Subject: harmonic gearbox for small robot joints

We make drive parts for small robots and sell them through dealers to people who build their own arms. They ask for a size 17 harmonic gearbox, 50:1, that bolts straight between a motor and a link. They cannot align gears or set bearings, so it must arrive closed, greased for life and already run. We expect to sell 1,500 a year.

At the output it must give 21 N m at 2,000 rpm input for 8,000 hours, take 40 N m at every start and stop, and survive 91 N m in an emergency stop. The driven link has no other support: allow 73 N m of tilt, 2,030 N along the axis and 1,360 N across it. Backlash must stay below 1 arcmin.

The motor has a 60 mm square frame and gives 0.64 N m. Its spigot is 36 h7 and up to 4 mm high, its four M4 screws sit on a 50 mm square, and its shaft is 8 h6 x 24 with a 3 mm key to DIN 6885. It brings its own brake and shaft seal. The fixed link has a through bore of 63 H7 and eight M4 threads evenly on a 71 mm circle. The driven link has six M5 screws on a 27 mm circle, a 10 mm spigot 6 mm long and three 3 mm pins on a 15 mm circle, in line with every other screw.

Please keep it within 90 mm diameter, 65 mm length and 1.1 kg. It works indoors in workshop dust, in any position, and must not leak grease.

We turn, mill, grind and assemble in house. Around us are foundries, forges, moulders, sheet metal shops, gear cutters, heat treaters and platers, and we buy standard bearings, seals and fasteners.

The designer's answer:

**What the joint asks**

The motor must supply 21 / 50 / 0.75 = 0.56 N m, taking 75 percent efficiency; it has 0.64. One arcmin at the teeth, 21 mm from the axis, is only 0.006 mm of play. The 73 N m of tilt sizes the output bearing, and 91 N m sizes the torque path.

**1. A cup, 25 mm long**

- A flat ring meshing with two ring gears would be shorter, but its second mesh has to share that 0.006 mm. A cup bolted to the output has one mesh.
- A hat with an outward brim leaves a wide passage, which nobody needs here. With a diaphragm 7 mm wide, as in the cup, and M3 heads beyond it, the brim reaches 40.5 + 14 + 11 = 65.5 mm. The link's bore is 63.
- The balls stand 19 mm from the cup's floor, so a 0.4 mm lift tilts the wall by 1.2 degrees. Half that length would double the tilt.

**2. 100 teeth in 102**

- The cup falls back two teeth per input turn: 100 / 2 = 50, reversed. Module 0.4 puts the gear near 43 mm, which is size 17.
- The cam lifts the rim by 0.4 at two opposite places. Teeth engage 0.57 deep there and clear by about 0.2 on the short axis.
- The rim is 0.54 thick under the teeth. Bending it oval costs about 210,000 x 0.27 x 3 x 0.4 / 20.27² = 166 MPa before the tooth notch; a 1.0 mm rim would see about 300. Rounded roots soften the notch.
- Toward the mouth the hob sinks by a further 0.12, because the cup cones as it bends.

**3. Torque through a thin diaphragm**

- The diaphragm tapers from 0.34 at the 26 mm boss to 0.22 at 32 mm. At 91 N m the shear is 91,000 / (2π x 16² x 0.22) = 257 MPa at the thin end and 252 at the boss, so neither end is wasted.
- The cup is tempered 42CrMo4, peened against fatigue.
- Six M5 screws at 9 N m clamp with about 9 kN each. Friction holds 54,000 x 0.15 x 9.5 = 77 N m. Three 2.5 mm dowels take the other 14 N m, at 14,000 / (3 x 8.75 x 4.9) = 109 MPa of shear.

**4. One row of crossed rollers at the output**

- Two 7 mm ball bearings side by side would each see 73,000 / 7 = 10.4 kN. Spread to 18 mm centres they see 4.1 kN, but take 25 mm of length where the crossed rollers take 12.5, and the unit grows to 68 mm.
- There are 26 rollers, 4 x 3.8, on a 42.5 mm circle. Under tilt the worst one carries 73,000 / (21.25 x 6.5) x √2 = 747 N. Thrust adds 221 N and side load 296 N.
- On 2.6 mm of flank that total gives about 3,000 MPa. The usual static limit for hardened races is 4,000.
- The inner groove is ground into the output flange, which saves a ring and a fit.
- The outer race is split, so the rollers drop in and lapping the lower half sets preload. A 0.75 mm skirt on the upper half centres the lower one.

**5. The ring gear is the housing**

- A separate ring gear would need its own seat and a joint good for 91 N m. Cut into the housing, the teeth pass torque straight to the flange.
- Pearlitic ductile iron suits both: its graphite keeps the steel teeth from scuffing.
- The link's eight M4 screws at 2.5 N m hold 8 x 3,125 x 0.15 x 35.5 = 133 N m by friction.

**6. A solid input hub in its own bearing**

- A sliding coupling between hub and cam would forgive motor offset, but adds sliding pieces and leaves the cam to find its centre in the mesh. Hub and cam are one piece in a 61805 bearing, so the gearbox can be run before it has a motor.
- The price is alignment. The adapter's motor, bearing and housing bores are therefore finished in one chucking.
- The flexible bearing is 30 x 40 x 6 with 25 balls of 3.65.

**7. Three bolt patterns on nearly one circle**

- The motor's screws lie on 70.7 mm and the link's on 71, so they must differ in angle. Motor threads stand at 0 degrees, link bolts start at 22.5 and adapter screws at 45.
- M4 heads on that circle reach 78 mm, hence the 79 mm flange. The heads sink into 4.5 mm pockets because the motor frame just overlaps some of them.
- The adapter is about 61 cm³. In aluminium that is 0.17 kg; in steel it is 0.48, and the unit would weigh 1.22 kg.

**8. Keeping grease in**

A lip seal runs on the output's 38 mm land. O-rings close the motor face, flange, bearing spigot and centre plug. Flange sealant closes the race joint and thread locker the open cup-screw threads. Before the motor is fitted, its open 36 mm bore would let grease out and dust in. A rubber transport plug fills it flush with the motor face, seats on the bore's chamfer and ends 0.5 mm short of the hub. Pliers pull it out by a rib. There are no cables or hoses; the motor shaft fills the hub, so the robot's cables pass outside.

**Making 1,500 a year**

- Adapter: turned from a sawn slice, milled, anodised black.
- Housing: turned from continuous-cast hollow bar; the ring gear is broached, then pilots and faces are ground true to it. Bar needs no pattern.
- Bearing ring and lower race: 100Cr6 tube, turned and drilled. Only the raceways are induction hardened, so the skirt and screw webs stay tough; then ground.
- Output flange: 100Cr6 bar, turned, tapped, rim hardened, ground. A 1 mm relief at the groove's apex gives the wheel run-out.
- Flexspline: bored while the wall is thick, thinned on a plug, hobbed on an arbor, peened.
- Wave cam: 42CrMo4, turned and broached; hub and bore ground together, oval fine-milled.
- Clamp plate and cam spacer: turned C45. Bearing retainers: laser-cut DC01.
- Transport plug: moulded in NBR.
- Bought: bearings, rollers and spacers, seals, screws, dowels, retaining ring.

**Putting it together**

1. Match cup, ring gear and cam by measurement.
2. Stand lower race and output flange on a stepped nest. Lay in rollers, crossed in turn, and spacers.
3. Fit the bearing ring and five race screws at 1 N m. Test turning torque, lap if needed, seal the joint and wax the sockets.
4. Press in the lip seal. Add dowels, cup, clamp plate with O-ring, and cup screws.
5. Build the wave generator: flexible bearing, spacer, input bearing, retaining ring.
6. Grease the cup, pinch it oval and insert the generator.
7. Fit the O-ring on the housing's spigot. Point the keyway at a ring-gear gap, slide the gear into the housing and tighten ten M3 screws to 2 N m.
8. Turn over. Lay in the two retainer halves, then O-ring and adapter. Tighten its screws while the input turns slowly.
9. Run in and test. Fit the motor O-ring. Press in the transport plug beside a thin wire, which lets the air out, and draw the wire. Pack the gearbox with its motor face flat against the carton, so that the plug stays in.

For service, the adapter comes off first. Picking out the wax gives access to the race screws, which hold the output bearing together.

**Against the brief**

- 50:1: met.
- 0.64 N m motor: 0.56 needed at 21 N m; efficiency to be tested. Driving 40 N m at a start takes 40 / 50 / 0.75 = 1.07: ask the buyer for the motor's peak.
- 21 N m for 8,000 hours at 2,000 rpm: to be tested. The flexible bearing is estimated at 11,000 hours, and its supplier must confirm the ball set. Still to be worked out: the crossed rollers' life over 19 million output turns, and the housing's temperature with 88 / 0.75 - 88 = 29 W of loss.
- 40 N m at start and stop: to be tested. This is the thinnest margin, with tooth roots estimated at only about 1.1 times safe. Before release, root fatigue must be calculated for the buyer's number of starts.
- 91 N m: clamp and link bolts hold as worked above. The diaphragm's 257 MPa stay below the 520 or so at which tempered 42CrMo4 yields in shear, but the cam's bending must be added. Tooth roots are estimated to stand some 20,000 such peaks; to be tested, once the torque at which teeth skip is known by calculation.
- Tilt, thrust and side load: met statically, even together. At the housing joint, 7.5 mm below the rollers, the side load raises the tilt to 83 N m, so the worst ring screw sees 594 + 203 = 797 N against 3.3 kN of preload.
- Backlash below 1 arcmin: to be tested on matched sets. Single gears are not interchangeable.
- Size: met, 79 mm across of 90 and 55.5 long of 65. Mass: met, 0.91 kg estimated of 1.1.
- Interfaces: met, with a 36 H7 motor bore 5 deep, an 8 H7 hub with 3 mm keyway, a 63 h7 pilot and a 10 H7 output bore open for 9 mm. The driven link's pin holes leave 1.0 mm to the centre bore and 0.8 to the cup-screw threads, so those pins may locate but not drive. Its six M5 screws hold 54,000 x 0.15 x 13.5 = 109 N m by friction.
- Delivered closed, greased and run in: met. The transport plug closes the motor side until the motor and its shaft seal are fitted. Greased for life: not shown; grease and fill must be chosen for 8,000 hours.
- Grease tightness in any position and sealing against dust, with the plug in and with the motor on: to be tested.
- Open: the rigid hub has about 0.03 mm of play in its fits to absorb motor run-out, and none at their tight limits, so a poor motor will load the bearings. The buyer must give the motor's run-out, and the fits be set to it. The gear can be driven backward, so a joint under gravity relies on the motor's brake.
- 1,500 a year: 29 a week; the hours for grinding, lapping and matching are still to be planned.

design.py (build123d, millimetres) builds the pieces and their assembly, and ends with product, the parts list, where each made piece names the folder of its shop programs. Its other words: bodies: what moves as one, the first standing still; joins: how the copies of a body hold; joints: a tree, each at 0 in the pose drawn; flexible: thin and springy; couples: gears, screws, belts and cables; order: each copy with the way it comes from, and how far; show: about six seconds of the product at work; stands: false if it is held, hung or bolted down; mounted: what a wall, door or bench holds; bends: pressed aside as the other moves; part_of: the larger machine; in_place: wound, tied or threaded where it sits; yearly: how many are made in a year; spec: the ratings, loads, sizes and flows of such a product; drives: what moves each axis; tools: tool points with their payload.

FILE: design.py
"""Housed strain wave gearbox, size 17, 50:1, with a crossed roller output bearing and a motor adapter."""

import math

from build123d import *


# Outside
FLANGE_D, FLANGE_T = 79, 8
ADAPTER_H = 18.5
HOUSING_H = 20
PILOT_D, PILOT_H = 63, 4  # h7, centres the gearbox in the host link
NECK_D = 62
RING_H, RING_EDGE = 12.5, 0.4
COLLAR_D, COLLAR_H = 49.5, 4
OUTPUT_D = 38
FACE_D, FACE_H = 34, 0.5  # raised mounting face of the output
CENTRE_BORE = 10  # H7, centres the driven link
EDGE, LEAD, BREAK, ROOT = 0.5, 0.3, 0.2, 0.4  # outer chamfers, lead-in chamfers, broken edges, shoulder radii

# Ratings at the output, N m and N
RATED_TORQUE, MOMENTARY_TORQUE, TILTING_MOMENT = 21, 91, 73
AXIAL_LOAD, RADIAL_LOAD = 2030, 1360

# Motor face for a 60 mm square frame (metric NEMA 24): spigot 36 h7, four holes on a square of 50, keyed shaft 8 h6 x 24
MOTOR_SPIGOT_D, MOTOR_SQUARE, MOTOR_SHAFT_D = 36, 50, 8
MOTOR_TORQUE = 0.64  # N m, a closed-loop stepper or brushless motor of that frame

# Hole circles: diameter, count, angle of the first hole
MOUNT_HOLES = (71, 8, 22.5)  # the user's M4 bolts pass through adapter and flange
FLANGE_THREADS = (71, 8, 0)
ADAPTER_SCREWS = (71, 4, 45)
MOTOR_THREADS = (MOTOR_SQUARE * math.sqrt(2), 4, 0)  # M4
RING_SCREWS = (56, 10, 27)  # hold the output bearing on the housing
RACE_SCREWS = (56, 5, 45)  # tie the two halves of its outer race together
OUTPUT_THREADS = (27, 6, 15)
CUP_SCREWS = (19, 6, 45)
LINK_DOWELS = (15, 3, 15)  # blind holes in the output face, for the driven link's dowels
CUP_DOWELS = (17.5, 3, 15)  # between the cup screws, 1.5 d from the centre bore and 1.7 d from the boss's rim

# Fasteners; ISO 4762 heads as (diameter, height, key). Class 12.9 with thread locker: M3 at 2, M4 on aluminium at 2.5, M5 at 9 N m;
# the five stainless M3 at 1
M3, M4, M5 = 3, 4, 5
CLEAR = {M3: 3.4, M4: 4.5, M5: 5.3}
HEAD = {M3: (5.5, 3, 2.5), M4: (7, 4, 3), M5: (8.5, 5, 4)}
PITCH = {M3: 0.5, M4: 0.7, M5: 0.8}
SOCKET_DEPTH = 0.55  # of the head's height
ADAPTER_SCREW_L, RING_SCREW_L, RACE_SCREW_L, CUP_SCREW_L = 20, 20, 12, 12
MOTOR_THREAD_L, RING_THREAD_L, OUTPUT_THREAD_L = 8, 8.5, 10
MOTOR_SINK_D, OUTPUT_SINK_D, SMALL_SINK_D = 4.8, 5.4, 3.4
LINK_DOWEL_D = 3
CUP_DOWEL_D, CUP_DOWEL_L, CUP_DOWEL_SINK_D = 2.5, 8, 3.1
CUP_DOWEL_HOLE_L, LINK_DOWEL_HOLE_L = 6.5, 5
SLIP, REGISTER_FIT, BEARING_FIT, SEAL_FIT = 0.02, 0.01, 0.01, 0.08  # on the diameter, all taken on the shaft
RUN_OUT = 3  # pitches of drilled hole under a blind thread

# Adapter
POCKET_W, POCKET_H, POCKET_CORNER = 8.5, 4.5, 0.6
OPENING_D, OPENING_H, OPENING_EDGE = MOTOR_SPIGOT_D, 5, 0.5  # H7, centres the motor
SHOULDER_D, SHOULDER_H = 35, 1  # under the input bearing's outer ring
REGISTER_D, REGISTER_H = 48, 3.1  # H6/h5 between adapter and housing; it leaves the input bearing 0.2 of end play
MOTOR_ORING = (39, 2)  # squeezed to the groove's depth by the motor, whose own shaft seal closes this end
MOTOR_GROOVE = (39.5, 44.5, 1.5)  # inside, outside, depth
# Rubber plug that closes the motor's bore until the motor goes on; it ends 0.5 short of the hub
TRANSPORT_PLUG_H, TRANSPORT_PLUG_WALL, TRANSPORT_PLUG_RIB, TRANSPORT_PLUG_PRESS = 4, 1.5, 3, 0.3

# Gear: 100 teeth in 102 give -50:1. Over its balls the cam bends the cup out by one module at two opposite places.
# The cup cones as it bends: 0.48 at the mouth, 0.29 where the teeth end, so both ends of the teeth are tapered
MODULE, PRESSURE_ANGLE, SHIFT = 0.4, 14.5, 2.6
CUP_TEETH, RING_TEETH = 100, 102
RATIO = CUP_TEETH / (RING_TEETH - CUP_TEETH)
WAVE = MODULE
CUP_ROOT_D, CUP_TIP_D = MODULE * (CUP_TEETH - 2.5 + 2 * SHIFT), 42.4
THINNING, ROOT_ROUND = 0.15, 0.33  # slim teeth leave wide, fully rounded gaps, in which the rim bends
CUP_TEETH_L, CUP_TAPER_L, RING_TEETH_L = 9, 2, 10
FULL_TEETH_Z = 4.5  # from the mouth to the section where the teeth are whole
MOUTH_RELIEF = 0.12  # from there to the mouth the hob sinks evenly, so that the coned flanks bear along their length
TIP_RELIEF = 0.2  # from there to the barrel the tips fall away
# The ring's flanks follow the path of the cup's teeth: no backlash on the long axis, and a quarter of the teeth share the rated torque.
# Toward its tips they curve away, so that an entering tooth passes 0.06 clear; torque and an offset of 0.01 take half of that
WORKING_DEPTH = 0.57
RING_TIP_D = CUP_TIP_D + 2 * (WAVE - WORKING_DEPTH)
RING_GAP, RING_FLANK = 0.49, 20  # the gap where the straight flanks begin; cups, rings and cams are measured and matched
RING_RELIEF_H, RING_RELIEF_R, RING_RELIEF_ANGLE, RING_FLANK_H = 0.2, 0.35, 80, 0.45

# Flexspline and its clamp
CUP_BORE, CUP_L, CUP_WALL, CUP_LEAD = 40, 25, 0.25, 0.1
DIAPHRAGM_ROOT_T, DIAPHRAGM_T, DIAPHRAGM_TAPER_D = 0.34, 0.22, 32  # tapered from the boss, so that bending and shear spread evenly
CUP_KNEE = 0.7
BOSS_D, BOSS_T, BOSS_BLEND = 26, 2.5, 0.5
PLATE_D, PLATE_T, PLATE_RELIEF, PLUG_L = 28, 2, 0.5, 8
PLATE_ROUND = 0.4
PLUG_ORING = (8, 1)
PLUG_GROOVE = (8.4, 5, 1.4)  # floor diameter, height above the clamping face, width

# Inside of the housing
CHAMBER_D, CHAMBER_Z, CHAMBER_ROUND = 49, 16, 1  # grease chamber round the cup's barrel
THROAT_D, THROAT_Z = 45, 18
SPIGOT_D, SPIGOT_H = 49, 3
SPIGOT_ORING = (47, 1)
SPIGOT_GROOVE = (47.4, 0.7, 1.4)  # floor diameter, height above the neck, width
FLANGE_ORING = (54, 1.5)
FLANGE_GROOVE = (53.5, 57.5, 1.15)  # inside, outside, depth

# Crossed roller bearing
ROLLER_D, ROLLER_L, ROLLERS = 4, 3.8, 26
ROLLER_CIRCLE = 42.5
RACE_GAP = 1  # between inner and outer ring
RACE_IN_D, RACE_OUT_D = ROLLER_CIRCLE - RACE_GAP, ROLLER_CIRCLE + RACE_GAP
VEE = ROLLER_D / math.sqrt(2)  # from a roller's centre to the apex of each groove
RELIEF_W = 1  # wheel run-out at the apex of each groove
RACE_EDGE_D = ROLLER_CIRCLE + 2 * VEE - RELIEF_W  # where the outer flanks end at that run-out
RELIEF_D = 49
ROLLER_H = 7.5  # above the housing
LOWER_RACE_H = ROLLER_H - RELIEF_W / 2
RACE_SEAT_D, SKIRT_GAP = 60.5, 0.1  # the upper half's skirt centres the lower half, and stops short of the housing
SPIGOT_SEAT_H = SPIGOT_H + 0.2
SPACER_D, SPACER_T = 3.7, 1.05  # plain discs without seats for the rollers
SPACER_TWIST = math.degrees(math.atan(math.sin(math.pi / ROLLERS)))  # a disc lies flat between two crossed rollers

# Lip seal in the collar
SEAL_D, SEAL_BORE, SEAL_H = 46, 38.6, COLLAR_H
SEAL_SHEET, SEAL_LINING = 0.4, 0.5
LIP_Z, LIP_PRESS = 1.2, 0.3
GARTER_D, GARTER_COIL = 40.6, 1

# Wave generator: one piece, without a sliding coupling. Its bearing, the motor's spigot and the ring gear's register sit in bores of one
# chucking; adapter and motor are tightened while the input runs slowly, and the 0.03 of play in the fits takes up the motor's run-out
HUB_D, INPUT_BORE = 25, MOTOR_SHAFT_D  # H7
KEY_W, KEY_DEPTH, KEY_ANGLE = 3, 1.4, -45  # DIN 6885 keyway
INPUT_BEARING_D, INPUT_BEARING_W = 37, 7  # 61805 C3, open
INPUT_BALL_D, INPUT_BALLS, INPUT_BALL_CIRCLE, INPUT_RING_GAP = 3.5, 15, (HUB_D + INPUT_BEARING_D) / 2, 2.4
RIBBON_W, RIBBON_T = 1, 0.3
CLIP_GROOVE_D, CLIP_GROOVE_W = 23.9, 1.3  # DIN 471 groove for a 25 shaft
CLIP_D, CLIP_T, CLIP_GAP = 30, 1.2, 1
PLIER_D, PLIER_R, PLIER_ANGLE = 1.5, 13.4, 8.5
CAM_SPACER_D, CAM_SPACER_BORE = 32, 25.1
CAM_D, CAM_W = 30, 6  # mean diameter of the oval
CAM_RIM_D, CAM_RIM_T, CAM_FACE_D = 32, 1.5, 29  # stop and lead-in for the flexible bearing
CAM_RAMP = (CAM_RIM_D - CAM_FACE_D) / 2
WAVE_BALL_D, WAVE_BALLS, WAVE_BALL_CIRCLE = 3.65, 25, (CAM_D + CUP_BORE) / 2
WAVE_RING_T, CAGE_T, CAGE_H = 0.9, 0.7, 3.5
RETAINER_D, RETAINER_BORE, RETAINER_T, RETAINER_GAP = 47.5, 34.5, 1.2, 0.2

# Heights above the motor face
Z_HUB = 4.5
Z_INPUT_BEARING = 7
Z_RETAINER = Z_INPUT_BEARING + INPUT_BEARING_W
Z_CUP = 16
Z_CAM = 16.5
Z_HOUSING = ADAPTER_H
Z_RING = Z_HOUSING + HOUSING_H
Z_JOINT = Z_RING + LOWER_RACE_H
Z_ROLLERS = Z_RING + ROLLER_H
Z_SEAL = Z_RING + RING_H
Z_OUTPUT = Z_CUP + CUP_L
Z_PLATE = Z_OUTPUT - BOSS_T
Z_TOP = Z_SEAL + COLLAR_H + FACE_H
OUTPUT_H = Z_TOP - Z_OUTPUT
CAM_SPACER_T = Z_CAM - Z_RETAINER

UP = (Align.CENTER, Align.CENTER, Align.MIN)


def section(*corners):
    """Half section of a turned piece through corners (diameter, z), (diameter, z, "C", chamfer) or (diameter, z, "R", radius)."""
    with BuildSketch(Plane.XZ) as sketch:
        with BuildLine():
            Polyline([(d / 2, z) for d, z, *_ in corners], close=True)
        make_face()
        for d, z, kind, size in sorted((c for c in corners if len(c) == 4), key=lambda c: c[3]):
            corner = sketch.vertices().sort_by_distance((d / 2, z, 0))[0]
            chamfer(corner, size) if kind == "C" else fillet(corner, size)
    return sketch.sketch


def polar(r, angle):
    return r * math.cos(math.radians(angle)), r * math.sin(math.radians(angle))


def angles(count, first=0):
    return [first + 360 * k / count for k in range(count)]


def spots(circle):
    d, count, first = circle
    return [polar(d / 2, a) for a in angles(count, first)]


def at(circle, z, flipped=False):
    """The places of a hole circle at height z; flipped ones are entered from below."""
    return [Location((x, y, z), (180 * flipped, 0, 0)) for x, y in spots(circle)]


def blind_thread(d, length, sink_d):
    """A tapped hole at each current location, with its countersink and the drilled run-out below it."""
    CounterSinkHole(d / 2, sink_d / 2, length, 90)
    Hole((d - PITCH[d]) / 2, length + RUN_OUT * PITCH[d])


def oval(d):
    """Semi-axes of a ring of diameter d as the cam bends it."""
    return d / 2 + WAVE, d / 2 - WAVE


def make_motor_adapter():
    groove_in, groove_out, groove_h = MOTOR_GROOVE
    pocket_l = FLANGE_D - MOUNT_HOLES[0] + POCKET_W
    with BuildPart() as adapter:
        revolve(section(
            (OPENING_D, 0, "C", OPENING_EDGE), (groove_in, 0), (groove_in, groove_h), (groove_out, groove_h), (groove_out, 0),
            (FLANGE_D, 0, "C", EDGE), (FLANGE_D, ADAPTER_H, "C", EDGE), (REGISTER_D, ADAPTER_H, "C", EDGE), (REGISTER_D, Z_RETAINER, "R", BREAK),
            (INPUT_BEARING_D, Z_RETAINER, "C", LEAD), (INPUT_BEARING_D, Z_INPUT_BEARING, "R", BREAK),
            (SHOULDER_D, Z_INPUT_BEARING), (SHOULDER_D, Z_INPUT_BEARING - SHOULDER_H), (OPENING_D, OPENING_H)), Axis.Z)
        # Twelve open pockets for screw heads, in four groups of three
        with BuildSketch(mode=Mode.PRIVATE) as rim:
            Circle(FLANGE_D / 2)
            for d, count, first in (MOUNT_HOLES, ADAPTER_SCREWS):
                with PolarLocations(d / 2 + pocket_l / 2, count, first):
                    SlotCenterToCenter(pocket_l, POCKET_W, mode=Mode.SUBTRACT)
            fillet([v for v in rim.vertices() if math.hypot(v.X, v.Y) > FLANGE_D / 2 - 0.01 and abs(v.Y) > 0.01], POCKET_CORNER)
        with BuildSketch():
            Circle(FLANGE_D)
            add(rim.sketch, mode=Mode.SUBTRACT)
        extrude(amount=POCKET_H, mode=Mode.SUBTRACT)
        with Locations(*at(MOUNT_HOLES, ADAPTER_H), *at(ADAPTER_SCREWS, ADAPTER_H)):
            Hole(CLEAR[M4] / 2)
        with Locations(*at(MOTOR_THREADS, 0, flipped=True)):
            blind_thread(M4, MOTOR_THREAD_L, MOTOR_SINK_D)
    return adapter.part


def ring_gear_bore():
    """The bore of the circular spline, with a gap on the cam's long axis: relieved tips, straight flanks and round roots."""
    start = Vector(RING_TIP_D / 2 + RING_RELIEF_H, RING_GAP / 2)
    end = start + Vector(RING_FLANK_H, -RING_FLANK_H * math.tan(math.radians(RING_FLANK)))
    centre = start + Vector(polar(RING_RELIEF_R, 90 - RING_FLANK))
    tip = centre - Vector(polar(RING_RELIEF_R, 90 - RING_RELIEF_ANGLE))
    with BuildSketch() as gap:
        with BuildLine():
            flank = Line(start, end)
            TangentArc(start, tip, tangent=start - end)
            mirror(about=Plane.XZ)
            TangentArc(end, (end.X, -end.Y), tangent=flank % 1)
            Line(tip, (tip.X, -tip.Y))
        make_face()
    with BuildSketch() as bore:
        Circle(RING_TIP_D / 2)
        with PolarLocations(0, RING_TEETH, KEY_ANGLE):
            add(gap.sketch)
    return bore.sketch


def make_housing():
    """Flange, neck and circular spline in one piece; the origin is on the flange's underside."""
    groove_in, groove_out, groove_h = FLANGE_GROOVE
    floor_d, above, width = SPIGOT_GROOVE
    register, spigot, top, teeth_end = REGISTER_D - REGISTER_FIT, SPIGOT_D - SLIP, HOUSING_H + SPIGOT_H, RING_TEETH_L - REGISTER_H
    with BuildPart() as housing:
        revolve(section(
            (RING_TIP_D, -REGISTER_H, "C", LEAD), (register, -REGISTER_H, "C", LEAD), (register, 0, "R", ROOT),
            (groove_in, 0), (groove_in, groove_h), (groove_out, groove_h), (groove_out, 0),
            (FLANGE_D, 0, "C", EDGE), (FLANGE_D, FLANGE_T, "C", EDGE), (PILOT_D, FLANGE_T, "R", ROOT),
            (PILOT_D, FLANGE_T + PILOT_H - EDGE), (NECK_D, FLANGE_T + PILOT_H), (NECK_D, HOUSING_H, "C", LEAD), (spigot, HOUSING_H),
            (spigot, HOUSING_H + above), (floor_d, HOUSING_H + above), (floor_d, HOUSING_H + above + width), (spigot, HOUSING_H + above + width),
            (spigot, top, "C", LEAD), (THROAT_D, top, "C", LEAD),
            (THROAT_D, THROAT_Z), (CHAMBER_D, CHAMBER_Z), (CHAMBER_D, teeth_end, "R", CHAMBER_ROUND), (RING_TIP_D, teeth_end, "C", LEAD)), Axis.Z)
        with Locations(*at(MOUNT_HOLES, FLANGE_T)):
            Hole(CLEAR[M4] / 2)
        with Locations(*at(FLANGE_THREADS, 0, flipped=True)):
            CounterSinkHole(M4 / 2, MOTOR_SINK_D / 2, FLANGE_T, 90)
        with Locations(*at(RING_SCREWS, HOUSING_H)):
            blind_thread(M3, RING_THREAD_L, SMALL_SINK_D)
        with BuildSketch(Plane.XY.offset(-REGISTER_H)):
            add(ring_gear_bore())
        extrude(amount=RING_TEETH_L, mode=Mode.SUBTRACT)
    return housing.part


def make_bearing_ring():
    """Upper half of the outer race, with the seal's collar and a skirt round the lower half; the origin is on the joint of the halves."""
    mid, top, skirt_end = Z_ROLLERS - Z_JOINT, Z_SEAL - Z_JOINT, SKIRT_GAP - LOWER_RACE_H
    with BuildPart() as ring:
        revolve(section(
            (RACE_SEAT_D, skirt_end, "C", BREAK), (NECK_D, skirt_end, "C", BREAK), (NECK_D, top, "C", RING_EDGE), (COLLAR_D, top, "R", ROOT),
            (COLLAR_D, top + COLLAR_H, "C", BREAK), (SEAL_D, top + COLLAR_H, "C", LEAD), (SEAL_D, top), (RACE_OUT_D, top),
            (RACE_OUT_D, mid + VEE - RACE_GAP / 2), (RACE_EDGE_D, RELIEF_W), (RELIEF_D, RELIEF_W, "R", ROOT), (RELIEF_D, 0), (RACE_SEAT_D, 0, "R", ROOT)), Axis.Z)
        with Locations(*at(RING_SCREWS, top), *at(RACE_SCREWS, top)):
            Hole(CLEAR[M3] / 2)
    return ring.part


def make_lower_race():
    # Lower half of the outer race, a slip fit in the skirt. Its flat top is lapped to set the rollers' preload, and closed with flange sealant;
    # the ring screws pass in open notches
    outside, (circle_d, count, first) = RACE_SEAT_D - SLIP, RING_SCREWS
    with BuildPart() as race:
        revolve(section(
            (SPIGOT_D, 0, "C", RING_EDGE), (outside, 0, "C", LEAD), (outside, LOWER_RACE_H, "C", RING_EDGE), (RACE_EDGE_D, LOWER_RACE_H),
            (RACE_OUT_D, ROLLER_H - VEE + RACE_GAP / 2), (RACE_OUT_D, SPIGOT_SEAT_H), (SPIGOT_D, SPIGOT_SEAT_H, "R", ROOT)), Axis.Z)
        with BuildSketch():
            with PolarLocations(RACE_SEAT_D / 2, count, first):
                SlotCenterToCenter(RACE_SEAT_D - circle_d, CLEAR[M3])
        extrude(amount=LOWER_RACE_H, mode=Mode.SUBTRACT)
        with Locations(*at(RACE_SCREWS, LOWER_RACE_H)):
            CounterSinkHole(M3 / 2, SMALL_SINK_D / 2, counter_sink_angle=90)
    return race.part


def make_output_flange():
    """The output, with the inner raceway ground into its rim."""
    mid, mouth = Z_ROLLERS - Z_OUTPUT, VEE - RACE_GAP / 2
    apex_d, land = ROLLER_CIRCLE - 2 * VEE, Z_SEAL - Z_OUTPUT - EDGE
    with BuildPart() as flange:
        revolve(section(
            (CENTRE_BORE, 0, "C", LEAD), (RACE_IN_D, 0, "C", EDGE),
            (RACE_IN_D, mid - mouth), (apex_d + RELIEF_W, mid - RELIEF_W / 2), (apex_d, mid - RELIEF_W / 2),
            (apex_d, mid + RELIEF_W / 2), (apex_d + RELIEF_W, mid + RELIEF_W / 2), (RACE_IN_D, mid + mouth),
            (RACE_IN_D, land, "C", LEAD), (OUTPUT_D, land, "R", ROOT), (OUTPUT_D, OUTPUT_H - FACE_H, "C", EDGE),
            (FACE_D, OUTPUT_H - FACE_H), (FACE_D - 2 * FACE_H, OUTPUT_H), (CENTRE_BORE, OUTPUT_H, "C", EDGE)), Axis.Z)
        with Locations(*at(OUTPUT_THREADS, OUTPUT_H)):
            blind_thread(M5, OUTPUT_THREAD_L, OUTPUT_SINK_D)
        with Locations(*at(CUP_SCREWS, OUTPUT_H)):
            CounterSinkHole(M5 / 2, OUTPUT_SINK_D / 2, counter_sink_angle=90)
        with Locations(*at(LINK_DOWELS, OUTPUT_H)):
            Hole(LINK_DOWEL_D / 2, LINK_DOWEL_HOLE_L)
        for circle, d, sink_d, depth in ((CUP_SCREWS, M5, OUTPUT_SINK_D, 1), (CUP_DOWELS, CUP_DOWEL_D, CUP_DOWEL_SINK_D, CUP_DOWEL_HOLE_L)):
            with Locations(*at(circle, 0, flipped=True)):
                CounterSinkHole(d / 2, sink_d / 2, depth, 90)
    return flange.part


def cup_gap(infeed):
    """One gap between the cup's involute teeth, on the x axis, as the hob leaves it when it is fed in so much deeper."""
    pressure = math.radians(PRESSURE_ANGLE)
    base, root, tip = MODULE * CUP_TEETH / 2 * math.cos(pressure), CUP_ROOT_D / 2 - infeed, CUP_TIP_D / 2 + ROOT_ROUND / 2
    tooth = MODULE * math.pi / 2 + 2 * (MODULE * SHIFT - infeed) * math.tan(pressure) - THINNING
    involute = lambda a: math.tan(a) - a
    half = lambda r: math.degrees((math.pi - tooth / MODULE) / CUP_TEETH - involute(pressure) + involute(math.acos(base / r)))
    with BuildSketch() as gap:
        with BuildLine():
            left, right = ([polar(r, side * half(r)) for r in (root, (root + tip) / 2, tip)] for side in (1, -1))
            ThreePointArc(*left)
            ThreePointArc(*right)
            Line(left[0], right[0])
            Line(left[-1], right[-1])
        make_face()
        fillet(gap.vertices().group_by(Axis.X)[0], ROOT_ROUND)
    return gap.sketch


def make_flexspline():
    # The toothed cup, with its origin at the mouth. It is drawn round, as it is made; in place the wave bearing holds its rim oval,
    # with the teeth WORKING_DEPTH in the ring gear on the long axis and clear of it on the short one
    barrel_d, floor, taper_end = CUP_BORE + 2 * CUP_WALL, CUP_L - BOSS_T, CUP_TEETH_L + CUP_TAPER_L
    with BuildPart() as hob_cut:
        loft([cup_gap(MOUTH_RELIEF), Pos(0, 0, FULL_TEETH_Z) * cup_gap(0)], ruled=True)
        extrude(Pos(0, 0, FULL_TEETH_Z) * cup_gap(0), amount=taper_end - FULL_TEETH_Z, dir=(0, 0, 1))
    with BuildPart() as cup:
        revolve(section(
            (CUP_BORE, 0, "C", CUP_LEAD), (CUP_TIP_D, 0, "C", LEAD), (CUP_TIP_D, FULL_TEETH_Z), (CUP_TIP_D - 2 * TIP_RELIEF, CUP_TEETH_L), (barrel_d, taper_end),
            (barrel_d, floor + DIAPHRAGM_T, "R", CUP_KNEE + CUP_WALL), (DIAPHRAGM_TAPER_D, floor + DIAPHRAGM_T), (BOSS_D, floor + DIAPHRAGM_ROOT_T, "R", BOSS_BLEND),
            (BOSS_D, CUP_L, "C", LEAD), (CENTRE_BORE, CUP_L), (CENTRE_BORE, floor, "C", LEAD), (CUP_BORE, floor, "R", CUP_KNEE)), Axis.Z)
        with Locations(*at(CUP_SCREWS, CUP_L)):
            Hole(CLEAR[M5] / 2)
        with Locations(*at(CUP_DOWELS, CUP_L)):
            Hole(CUP_DOWEL_D / 2)
        with PolarLocations(0, CUP_TEETH, KEY_ANGLE + 180 / CUP_TEETH):
            add(hob_cut.part, mode=Mode.SUBTRACT)
    return cup.part


def make_clamp_plate():
    # Presses the cup's boss on the output flange, and stands clear of the diaphragm; its plug centres both and seals the bore.
    # The origin is on the clamping face
    floor_d, above, width = PLUG_GROOVE
    plug = CENTRE_BORE - SLIP
    with BuildPart() as plate:
        revolve(section(
            (0, -PLATE_T), (PLATE_D, -PLATE_T, "C", BREAK), (PLATE_D, -PLATE_RELIEF), (BOSS_D, 0, "R", PLATE_ROUND), (plug, 0),
            (plug, above), (floor_d, above), (floor_d, above + width), (plug, above + width), (plug, PLUG_L, "C", EDGE), (0, PLUG_L)), Axis.Z)
        with Locations(*at(CUP_SCREWS, 0)):
            Hole(CLEAR[M5] / 2)
    return plate.part


def make_wave_cam():
    """Input hub and oval cam in one piece; the origin is on the hub's face, the long axis and the keyway along x."""
    seat, cam = Z_INPUT_BEARING - Z_HUB, Z_CAM - Z_HUB
    hub, top = HUB_D + BEARING_FIT, cam + CAM_W + CAM_RIM_T
    with BuildPart() as wave_cam:
        revolve(section(
            (INPUT_BORE, 0, "C", EDGE), (hub, 0, "C", LEAD),
            (hub, seat - CLIP_GROOVE_W), (CLIP_GROOVE_D, seat - CLIP_GROOVE_W), (CLIP_GROOVE_D, seat), (hub, seat),
            (hub, cam, "R", BREAK), (CAM_FACE_D, cam), (CAM_RIM_D, cam + CAM_RAMP), (CAM_RIM_D, top, "C", LEAD), (INPUT_BORE, top, "C", EDGE)), Axis.Z)
        with BuildSketch(Plane.XY.offset(cam)):
            Circle(CAM_RIM_D)
            Ellipse(*oval(CAM_D + BEARING_FIT), mode=Mode.SUBTRACT)  # fine-milled on the ground hub instead of cam-ground
        extrude(amount=CAM_W, mode=Mode.SUBTRACT)
        with BuildSketch():
            Rectangle(INPUT_BORE / 2 + KEY_DEPTH, KEY_W, align=(Align.MIN, Align.CENTER))
        extrude(amount=top, mode=Mode.SUBTRACT)
    return wave_cam.part


def make_cam_spacer():
    # Lies between the input bearing's inner ring and the cam, and keeps the flexible bearing from walking off it
    with BuildPart() as spacer:
        revolve(section(
            (CAM_SPACER_BORE, 0, "C", LEAD), (CAM_SPACER_D, 0), (CAM_SPACER_D, CAM_SPACER_T), (CAM_SPACER_BORE, CAM_SPACER_T, "C", LEAD)), Axis.Z)
    return spacer.part


def make_bearing_retainer():
    # Half a ring. Two are laid in behind the input bearing once the gear is in mesh, and keep its outer ring in the adapter
    with BuildPart() as retainer:
        with BuildSketch():
            Circle(RETAINER_D / 2)
            Circle(RETAINER_BORE / 2, mode=Mode.SUBTRACT)
            split(bisect_by=Plane.YZ.offset(RETAINER_GAP / 2))
        extrude(amount=RETAINER_T)
    return retainer.part


def make_transport_plug():
    # A shallow cup, flush with the motor face; its rim seats on the bore's chamfer, and pliers pull it out by the rib
    bore, floor = OPENING_D - 2 * TRANSPORT_PLUG_WALL, TRANSPORT_PLUG_H - TRANSPORT_PLUG_WALL
    outside = OPENING_D + TRANSPORT_PLUG_PRESS
    with BuildPart() as plug:
        revolve(section(
            (0, floor), (bore, floor), (bore, 0), (OPENING_D + 2 * OPENING_EDGE, 0), (outside, OPENING_EDGE - TRANSPORT_PLUG_PRESS / 2),
            (outside, TRANSPORT_PLUG_H, "C", LEAD), (0, TRANSPORT_PLUG_H)), Axis.Z)
        with BuildSketch():
            Rectangle(bore + TRANSPORT_PLUG_WALL, TRANSPORT_PLUG_RIB)
        extrude(amount=floor)
    return plug.part


# Bought pieces


def make_screw(d, length):
    head_d, head_h, key = HEAD[d]
    with BuildPart() as screw:
        revolve(section((0, -length), (d, -length, "C", 0.12 * d), (d, 0), (head_d, 0), (head_d, head_h, "C", 0.05 * d), (0, head_h)), Axis.Z)
        with BuildSketch(Plane.XY.offset(head_h)):
            RegularPolygon(key / 2, 6, major_radius=False)
        extrude(amount=-SOCKET_DEPTH * head_h, mode=Mode.SUBTRACT)
    return screw.part


def make_socket_seal():
    """Wax that fills a race screw's socket flush once the preload is set, so that the user leaves it alone; the origin is the screw's."""
    _, head_h, key = HEAD[M3]
    with BuildPart() as seal:
        with BuildSketch(Plane.XY.offset(head_h)):
            RegularPolygon(key / 2, 6, major_radius=False)
        extrude(amount=-SOCKET_DEPTH * head_h)
    return seal.part


def make_dowel():
    with BuildPart() as dowel:
        Cylinder(CUP_DOWEL_D / 2, CUP_DOWEL_L, align=UP)
        chamfer(dowel.edges().filter_by(GeomType.CIRCLE), CUP_DOWEL_D / 10)
    return dowel.part


def make_o_ring(bore, cord):
    with BuildPart() as o_ring:
        Torus((bore + cord) / 2, cord / 2)
    return o_ring.part


def make_roller():
    with BuildPart() as roller:
        Cylinder(ROLLER_D / 2, ROLLER_L)
        chamfer(roller.edges().filter_by(GeomType.CIRCLE), BREAK)
    return roller.part


def make_roller_spacer():
    with BuildPart() as spacer:
        Cylinder(SPACER_D / 2, SPACER_T)
    return spacer.part


def make_seal_case():
    """Steel case of the lip seal; its closed side faces outward."""
    inside, under = SEAL_D - 2 * SEAL_SHEET, SEAL_H - SEAL_SHEET
    with BuildPart() as case:
        revolve(section(
            (inside, 0), (SEAL_D + SEAL_FIT, 0, "C", BREAK), (SEAL_D + SEAL_FIT, SEAL_H), (SEAL_BORE, SEAL_H, "C", BREAK),
            (SEAL_BORE, under), (inside, under)), Axis.Z)
    return case.part


def make_seal_lip():
    """Rubber bonded into the case, drawn into its land by as much as it presses."""
    inside, under = SEAL_D - 2 * SEAL_SHEET, SEAL_H - SEAL_SHEET
    back, lining = GARTER_D - GARTER_COIL / 2, inside - 2 * SEAL_LINING
    with BuildPart() as lip:
        revolve(section(
            (OUTPUT_D - LIP_PRESS, LIP_Z), (SEAL_BORE, SEAL_LINING), (back, SEAL_LINING), (back, under - SEAL_LINING), (lining, under - SEAL_LINING),
            (lining, SEAL_LINING), (inside, SEAL_LINING), (inside, under), (SEAL_BORE, under), (SEAL_BORE, 2 * LIP_Z)), Axis.Z)
        with Locations((0, 0, LIP_Z)):
            Torus(GARTER_D / 2, GARTER_COIL / 2, mode=Mode.SUBTRACT)
    return lip.part


def make_seal_garter():
    """The coil spring that draws the lip onto the output."""
    with BuildPart() as garter:
        with Locations((0, 0, LIP_Z)):
            Torus(GARTER_D / 2, GARTER_COIL / 2)
    return garter.part


def make_input_bearing_outer():
    bore = INPUT_BALL_CIRCLE + INPUT_RING_GAP
    with BuildPart() as outer:
        revolve(section((bore, 0), (INPUT_BEARING_D, 0, "C", LEAD), (INPUT_BEARING_D, INPUT_BEARING_W, "C", LEAD), (bore, INPUT_BEARING_W)), Axis.Z)
        with Locations((0, 0, INPUT_BEARING_W / 2)):
            Torus(INPUT_BALL_CIRCLE / 2, (INPUT_BALL_D + 2 * SLIP) / 2, mode=Mode.SUBTRACT)
    return outer.part


def make_input_bearing_inner():
    """Inner ring with its balls and their ribbon cage."""
    shoulder = INPUT_BALL_CIRCLE - INPUT_RING_GAP
    with BuildPart() as inner:
        revolve(section((HUB_D, 0, "C", LEAD), (shoulder, 0), (shoulder, INPUT_BEARING_W), (HUB_D, INPUT_BEARING_W, "C", LEAD)), Axis.Z)
        with Locations((0, 0, INPUT_BEARING_W / 2)):
            with PolarLocations(INPUT_BALL_CIRCLE / 2, INPUT_BALLS):
                Sphere(INPUT_BALL_D / 2, rotation=(0, 90, 0))
                Cylinder(INPUT_BALL_D / 2 + RIBBON_T, RIBBON_W + BREAK, rotation=(0, 90, 0))
        with BuildSketch(Plane.XY.offset(INPUT_BEARING_W / 2)):
            Circle((INPUT_BALL_CIRCLE + RIBBON_W) / 2)
            Circle((INPUT_BALL_CIRCLE - RIBBON_W) / 2, mode=Mode.SUBTRACT)
        extrude(amount=RIBBON_T, both=True)
    return inner.part


def make_retaining_ring():
    """A ring of even width, with two holes for the pliers."""
    with BuildPart() as ring:
        with BuildSketch():
            Circle(CLIP_D / 2)
            Circle(CLIP_GROOVE_D / 2, mode=Mode.SUBTRACT)
            Rectangle(CLIP_D, CLIP_GAP, align=(Align.MIN, Align.CENTER), mode=Mode.SUBTRACT)
            with Locations(polar(PLIER_R, PLIER_ANGLE), polar(PLIER_R, -PLIER_ANGLE)):
                Circle(PLIER_D / 2, mode=Mode.SUBTRACT)
        extrude(amount=CLIP_T)
    return ring.part


def wave_ball_spots():
    a, b = oval(WAVE_BALL_CIRCLE)
    return [(polar(a, t)[0], polar(b, t)[1], CAM_W / 2) for t in angles(WAVE_BALLS)]


def make_wave_bearing_ring(bore):
    """One thin ring of the flexible bearing, as the cam bends it."""
    with BuildPart() as ring:
        with BuildSketch():
            Ellipse(*oval(bore + 2 * WAVE_RING_T))
            Ellipse(*oval(bore), mode=Mode.SUBTRACT)
        extrude(amount=CAM_W)
        chamfer(ring.edges().filter_by(GeomType.ELLIPSE), LEAD)
        with BuildLine(Plane.XY.offset(CAM_W / 2)) as track:
            EllipticalCenterArc((0, 0), *oval(WAVE_BALL_CIRCLE), start_angle=0, arc_size=360)
        with BuildSketch(Plane.XZ):
            with Locations((oval(WAVE_BALL_CIRCLE)[0], CAM_W / 2)):
                Circle((WAVE_BALL_D + SLIP) / 2)
        sweep(path=track.line, mode=Mode.SUBTRACT)
    return ring.part


def make_wave_ball():
    with BuildPart() as ball:
        Sphere(WAVE_BALL_D / 2)
    return ball.part


def make_wave_cage():
    """Polyamide crown that snaps over the balls."""
    with BuildPart() as cage:
        with BuildSketch(Plane.XY.offset(CAM_W - LEAD - CAGE_H)):
            Ellipse(*oval(WAVE_BALL_CIRCLE + 2 * CAGE_T))
            Ellipse(*oval(WAVE_BALL_CIRCLE - 2 * CAGE_T), mode=Mode.SUBTRACT)
        extrude(amount=CAGE_H)
        with Locations(*wave_ball_spots()):
            Sphere(WAVE_BALL_D / 2 + 2 * SLIP, mode=Mode.SUBTRACT)
    return cage.part


ROLLER_ANGLES, SPACER_ANGLES = angles(ROLLERS), angles(ROLLERS, 180 / ROLLERS)

if __name__ == "__main__":
    adapter_screw, ring_screw, cup_screw = make_screw(M4, ADAPTER_SCREW_L), make_screw(M3, RING_SCREW_L), make_screw(M5, CUP_SCREW_L)
    race_screw, socket_seal, retainer = make_screw(M3, RACE_SCREW_L), make_socket_seal(), make_bearing_retainer()
    dowel, roller, spacer, wave_ball = make_dowel(), make_roller(), make_roller_spacer(), make_wave_ball()
    keyed = lambda z: Location((0, 0, z), KEY_ANGLE)
    in_race = lambda angle: Rot(0, 0, angle) * Pos(ROLLER_CIRCLE / 2, 0, Z_ROLLERS)
    assembly = Compound(children=[
        Pos(0, 0, 0) * make_motor_adapter(),  # Motor adapter-1
        Pos(0, 0, Z_HOUSING) * make_housing(),  # Housing-1
        Pos(0, 0, Z_JOINT) * make_bearing_ring(),  # Bearing ring-1
        Pos(0, 0, Z_RING) * make_lower_race(),  # Lower race-1
        Pos(0, 0, Z_OUTPUT) * make_output_flange(),  # Output flange-1
        Pos(0, 0, Z_CUP) * make_flexspline(),  # Flexspline-1
        Pos(0, 0, Z_PLATE) * make_clamp_plate(),  # Clamp plate-1
        keyed(Z_HUB) * make_wave_cam(),  # Wave cam-1
        Pos(0, 0, Z_RETAINER) * make_cam_spacer(),  # Cam spacer-1
        *[Location((0, 0, Z_RETAINER), a) * retainer for a in angles(2)],  # Bearing retainer
        Pos(0, 0, 0) * make_transport_plug(),  # Transport plug-1
        *[place * race_screw for place in at(RACE_SCREWS, Z_SEAL)],  # Race screw
        *[place * socket_seal for place in at(RACE_SCREWS, Z_SEAL)],  # Socket seal
        *[place * ring_screw for place in at(RING_SCREWS, Z_SEAL)],  # Ring screw
        *[place * adapter_screw for place in at(ADAPTER_SCREWS, POCKET_H, flipped=True)],  # Adapter screw
        *[place * cup_screw for place in at(CUP_SCREWS, Z_PLATE - PLATE_T, flipped=True)],  # Cup screw
        *[place * dowel for place in at(CUP_DOWELS, Z_PLATE + BREAK)],  # Dowel
        *[in_race(a) * Rot(0, 45 * (-1) ** k, 0) * roller for k, a in enumerate(ROLLER_ANGLES)],  # Roller
        *[in_race(a) * Rot(90 + SPACER_TWIST * (-1) ** k, 0, 0) * spacer for k, a in enumerate(SPACER_ANGLES)],  # Roller spacer
        Pos(0, 0, Z_SEAL) * make_seal_case(),  # Seal case-1
        Pos(0, 0, Z_SEAL) * make_seal_lip(),  # Seal lip-1
        Pos(0, 0, Z_SEAL) * make_seal_garter(),  # Seal garter-1
        Pos(0, 0, Z_INPUT_BEARING) * make_input_bearing_outer(),  # Input bearing outer-1
        Pos(0, 0, Z_INPUT_BEARING) * make_input_bearing_inner(),  # Input bearing inner-1
        keyed(Z_INPUT_BEARING - CLIP_GROOVE_W) * make_retaining_ring(),  # Retaining ring-1
        keyed(Z_CAM) * make_wave_bearing_ring(CAM_D),  # Wave bearing inner-1
        keyed(Z_CAM) * make_wave_bearing_ring(CUP_BORE - 2 * WAVE_RING_T),  # Wave bearing outer-1
        keyed(Z_CAM) * make_wave_cage(),  # Wave bearing cage-1
        *[keyed(Z_CAM) * Pos(spot) * wave_ball for spot in wave_ball_spots()],  # Wave bearing ball
        Pos(0, 0, MOTOR_ORING[1] / 2) * make_o_ring(*MOTOR_ORING),  # Motor O-ring-1
        Pos(0, 0, Z_HOUSING + FLANGE_GROOVE[2] / 2) * make_o_ring(*FLANGE_ORING),  # Flange O-ring-1
        Pos(0, 0, Z_RING + SPIGOT_GROOVE[1] + SPIGOT_GROOVE[2] / 2) * make_o_ring(*SPIGOT_ORING),  # Spigot O-ring-1
        Pos(0, 0, Z_PLATE + PLUG_GROOVE[1] + PLUG_GROOVE[2] / 2) * make_o_ring(*PLUG_ORING),  # Plug O-ring-1
    ])


def copies(name, count):
    return [f"{name}-{k + 1}" for k in range(count)]


def put(names, way, travel):
    return {"put": names if isinstance(names, list) else [names], "from": way, "travel": travel}


def o_ring(size, finish="black rubber"):
    return {"bought": "ORING {}x{}".format(*size), "material": "rubber NBR", "finish": finish}


ABOVE, BELOW = [0, 0, 1], [0, 0, -1]
LIP_SEAL = f"spring-loaded lip seal {OUTPUT_D} x {SEAL_D} x {SEAL_H}, NBR in a steel case"
INPUT_BEARING = f"open deep groove ball bearing 61805 C3, {HUB_D} x {INPUT_BEARING_D} x {INPUT_BEARING_W}"
FLEXIBLE_BEARING = f"flexible ball bearing {CAM_D} x {CUP_BORE} x {CAM_W}, high-capacity type with {WAVE_BALLS} balls of {WAVE_BALL_D}"
WAVE_BEARING = ["Wave bearing inner-1", "Wave bearing outer-1", "Wave bearing cage-1", *copies("Wave bearing ball", WAVE_BALLS)]

product = {
    "name": "Harmonic gearbox (strain wave reducer), size 17, 50:1, with motor adapter",
    "yearly": 1500,
    "part_of": "robot joint",
    "pieces": {
        "Motor adapter": {"folder": "motor_adapter", "material": "aluminium 6061-T6", "finish": "black anodised"},
        # Pearlitic iron, EN-GJS-700-2: its graphite keeps the cup's steel teeth from scuffing
        "Housing": {"folder": "housing", "material": "ductile iron", "finish": "bright steel"},
        "Bearing ring": {"folder": "bearing_ring", "material": "bearing steel 100Cr6", "finish": "bright steel"},
        "Lower race": {"folder": "lower_race", "material": "bearing steel 100Cr6", "finish": "steel"},
        "Output flange": {"folder": "output_flange", "material": "bearing steel 100Cr6", "finish": "bright steel"},
        "Flexspline": {"folder": "flexspline", "material": "alloy steel 42CrMo4", "finish": "steel", "flexible": True},
        "Clamp plate": {"folder": "clamp_plate", "material": "steel C45", "finish": "steel"},
        "Wave cam": {"folder": "wave_cam", "material": "alloy steel 42CrMo4", "finish": "bright steel"},
        "Cam spacer": {"folder": "cam_spacer", "material": "steel C45", "finish": "steel"},
        "Bearing retainer": {"folder": "bearing_retainer", "material": "steel DC01", "finish": "steel"},
        "Transport plug": {"folder": "transport_plug", "material": "rubber NBR", "finish": "black rubber"},
        "Race screw": {"bought": f"ISO4762 M{M3}x{RACE_SCREW_L}", "finish": "stainless steel"},
        "Socket seal": {"bought": "screw sealing wax, metallic silver", "material": "resin", "finish": "silver"},
        "Ring screw": {"bought": f"ISO4762 M{M3}x{RING_SCREW_L}", "finish": "blackened steel"},
        "Adapter screw": {"bought": f"ISO4762 M{M4}x{ADAPTER_SCREW_L}", "finish": "blackened steel"},
        "Cup screw": {"bought": f"ISO4762 M{M5}x{CUP_SCREW_L}", "finish": "blackened steel"},
        "Dowel": {"bought": f"ISO2338 {CUP_DOWEL_D}x{CUP_DOWEL_L}"},
        "Roller": {"bought": f"bearing roller {ROLLER_D} x {ROLLER_L}, hardened and ground", "material": "bearing steel 100Cr6", "finish": "steel"},
        "Roller spacer": {"bought": f"roller spacer {SPACER_D} x {SPACER_T}", "material": "PA6", "finish": "white plastic"},
        "Seal case": {"bought": LIP_SEAL, "material": "steel DC01", "finish": "bright steel"},
        "Seal lip": {"bought": LIP_SEAL, "material": "rubber NBR", "finish": "black rubber"},
        "Seal garter": {"bought": LIP_SEAL, "material": "spring steel", "finish": "steel"},
        "Input bearing outer": {"bought": INPUT_BEARING, "material": "bearing steel 100Cr6", "finish": "steel"},
        "Input bearing inner": {"bought": INPUT_BEARING, "material": "bearing steel 100Cr6", "finish": "steel"},
        "Retaining ring": {"bought": f"external retaining ring {HUB_D} x {CLIP_T}", "material": "spring steel", "finish": "steel", "flexible": True},
        "Wave bearing inner": {"bought": FLEXIBLE_BEARING, "material": "bearing steel 100Cr6", "finish": "steel"},
        "Wave bearing outer": {"bought": FLEXIBLE_BEARING, "material": "bearing steel 100Cr6", "finish": "steel"},
        "Wave bearing ball": {"bought": FLEXIBLE_BEARING, "material": "bearing steel 100Cr6", "finish": "steel"},
        "Wave bearing cage": {"bought": FLEXIBLE_BEARING, "material": "PA6", "finish": "#d8c48a plastic"},
        "Motor O-ring": o_ring(MOTOR_ORING, "light grey rubber"),
        "Flange O-ring": o_ring(FLANGE_ORING),
        "Spigot O-ring": o_ring(SPIGOT_ORING),
        "Plug O-ring": o_ring(PLUG_ORING),
    },
    "bodies": {
        "housing": ["Housing-1"],
        "wave generator": ["Wave cam-1", "Cam spacer-1", "Input bearing inner-1", "Retaining ring-1", *WAVE_BEARING],
        "output": ["Output flange-1", "Flexspline-1", "Clamp plate-1", "Plug O-ring-1", *copies("Cup screw", CUP_SCREWS[1]), *copies("Dowel", CUP_DOWELS[1])],
    },
    # Sold without a motor, and greased for life: it has no supply, cable, board or sensor
    "drives": [],
    "joins": [
        ["Seal case-1", "Bearing ring-1", "press"],
        ["Motor O-ring-1", "Motor adapter-1", "press"],
        ["Transport plug-1", "Motor adapter-1", "press"],
        ["Input bearing inner-1", "Wave cam-1", "press"],
        ["Wave bearing inner-1", "Wave cam-1", "press"],
        *[[seal, screw, "glue"] for seal, screw in zip(copies("Socket seal", RACE_SCREWS[1]), copies("Race screw", RACE_SCREWS[1]))],
        *[[screw, "Output flange-1", "glue"] for screw in copies("Cup screw", CUP_SCREWS[1])],  # thread locker, which also seals the open threads
    ],
    "joints": [
        {"name": "input", "type": "hinge", "on": "housing", "moves": "wave generator", "at": [0, 0, Z_INPUT_BEARING + INPUT_BEARING_W / 2], "axis": ABOVE},
        {"name": "output", "type": "hinge", "on": "housing", "moves": "output", "at": [0, 0, Z_ROLLERS], "axis": ABOVE},
    ],
    # The cam drives through the flexible bearing; the ratio arises between the cup's teeth and the housing's
    "couples": [{"follows": "output", "drive": "input", "ratio": -1 / RATIO, "between": ["Flexspline-1", "Wave bearing outer-1"]}],
    # The bearing holds the cup oval at all times, and the ring gear only meshes with it
    "bends": [["Flexspline-1", "Wave bearing outer-1"], ["Flexspline-1", "Housing-1"]],
    "order": [
        {"group": "output unit", "steps": [
            # Lower race and flange stand on a stepped nest. Each roller and spacer slides down the race's flank, and lies in the trough between the two
            {"put": ["Lower race-1"]},
            put("Output flange-1", ABOVE, 10),
            *[put(name, [*polar(1, a), 1], 10) for name, a in zip(copies("Roller", ROLLERS), ROLLER_ANGLES)],
            *[put(name, [*polar(1, a), 1], 10) for name, a in zip(copies("Roller spacer", ROLLERS), SPACER_ANGLES)],
            put("Bearing ring-1", ABOVE, 20),
            put(copies("Race screw", RACE_SCREWS[1]), ABOVE, 20),  # the bearing is now a unit, and its turning torque is tested
            {"put": copies("Socket seal", RACE_SCREWS[1]), "in_place": "poured"},
            put(["Seal case-1", "Seal lip-1", "Seal garter-1"], ABOVE, 10),
            put(copies("Dowel", CUP_DOWELS[1]), BELOW, 15),
            put("Flexspline-1", BELOW, 10),
            {"group": "plug", "steps": [{"put": ["Clamp plate-1"]}, put("Plug O-ring-1", ABOVE, 6)]},
            put("@plug", BELOW, 35),
            put(copies("Cup screw", CUP_SCREWS[1]), BELOW, 35)]},
        {"group": "wave generator", "steps": [
            {"put": ["Wave cam-1"]},
            put(WAVE_BEARING, BELOW, 25),
            put("Cam spacer-1", BELOW, 15),
            put(["Input bearing outer-1", "Input bearing inner-1"], BELOW, 15),
            put("Retaining ring-1", BELOW, 10)]},
        # In the open, a gripper pinches the cup's rim oval and the wave generator goes in, with a tooth on each end of its long axis
        {"group": "gear", "steps": [{"put": ["@output unit"]}, put("@wave generator", BELOW, 15)]},
        {"put": ["Housing-1"]},
        put("Spigot O-ring-1", ABOVE, 6),
        put("@gear", ABOVE, 45),  # the keyway marks the long axis and points at a gap of the ring gear, so both lobes slide into mesh
        put(copies("Ring screw", RING_SCREWS[1]), ABOVE, 25),
        # From here on the motor side is up
        *[put(name, [*polar(1, a), 0], 30) for name, a in zip(copies("Bearing retainer", 2), angles(2))],
        put("Flange O-ring-1", BELOW, 8),
        put("Motor adapter-1", BELOW, 20),
        put(copies("Adapter screw", ADAPTER_SCREWS[1]), BELOW, 30),
        put("Motor O-ring-1", BELOW, 5),
        put("Transport plug-1", BELOW, 10),  # after running in; the user pulls it when the motor goes on
    ],
    "show": [{"move": {"input": 180 * RATIO}, "seconds": 3}, {"move": {"input": 90 * RATIO}, "seconds": 1.5}, {"move": {"input": 0}, "seconds": 1.5}],
    "stands": False,
    "mounted": ["Housing-1"],  # bolted to the host link by its flange
    "tools": [{"on": "Output flange-1", "at": [0, 0, Z_TOP], "payload_kg": round(AXIAL_LOAD / 9.81)}],  # the bearing's axial rating as a mass
    "spec": {
        "size": [FLANGE_D, FLANGE_D, Z_TOP],
        "grams": 910,
        "mates": [["Output flange-1", f"PCD {OUTPUT_THREADS[0]}"], ["Housing-1", f"PCD {MOUNT_HOLES[0]}"], ["Motor adapter-1", f"holes {MOTOR_SQUARE}"]],
        "work": [{"drive": "input", "by": "motor", "out": "output", "travel": 360 / RATIO, "newtons": 1000 * RATED_TORQUE, "rated": round(1000 * MOTOR_TORQUE)}],
        "loads": [
            {"joint": "output", "newton_metres": MOMENTARY_TORQUE},
            {"on": "Output flange-1", "newtons": AXIAL_LOAD, "way": BELOW, "at": [0, 0, Z_TOP]},
            {"on": "Output flange-1", "newtons": RADIAL_LOAD, "way": [1, 0, 0], "at": [0, 0, Z_ROLLERS + round(1000 * TILTING_MOMENT / RADIAL_LOAD)]},
        ],
    },
}
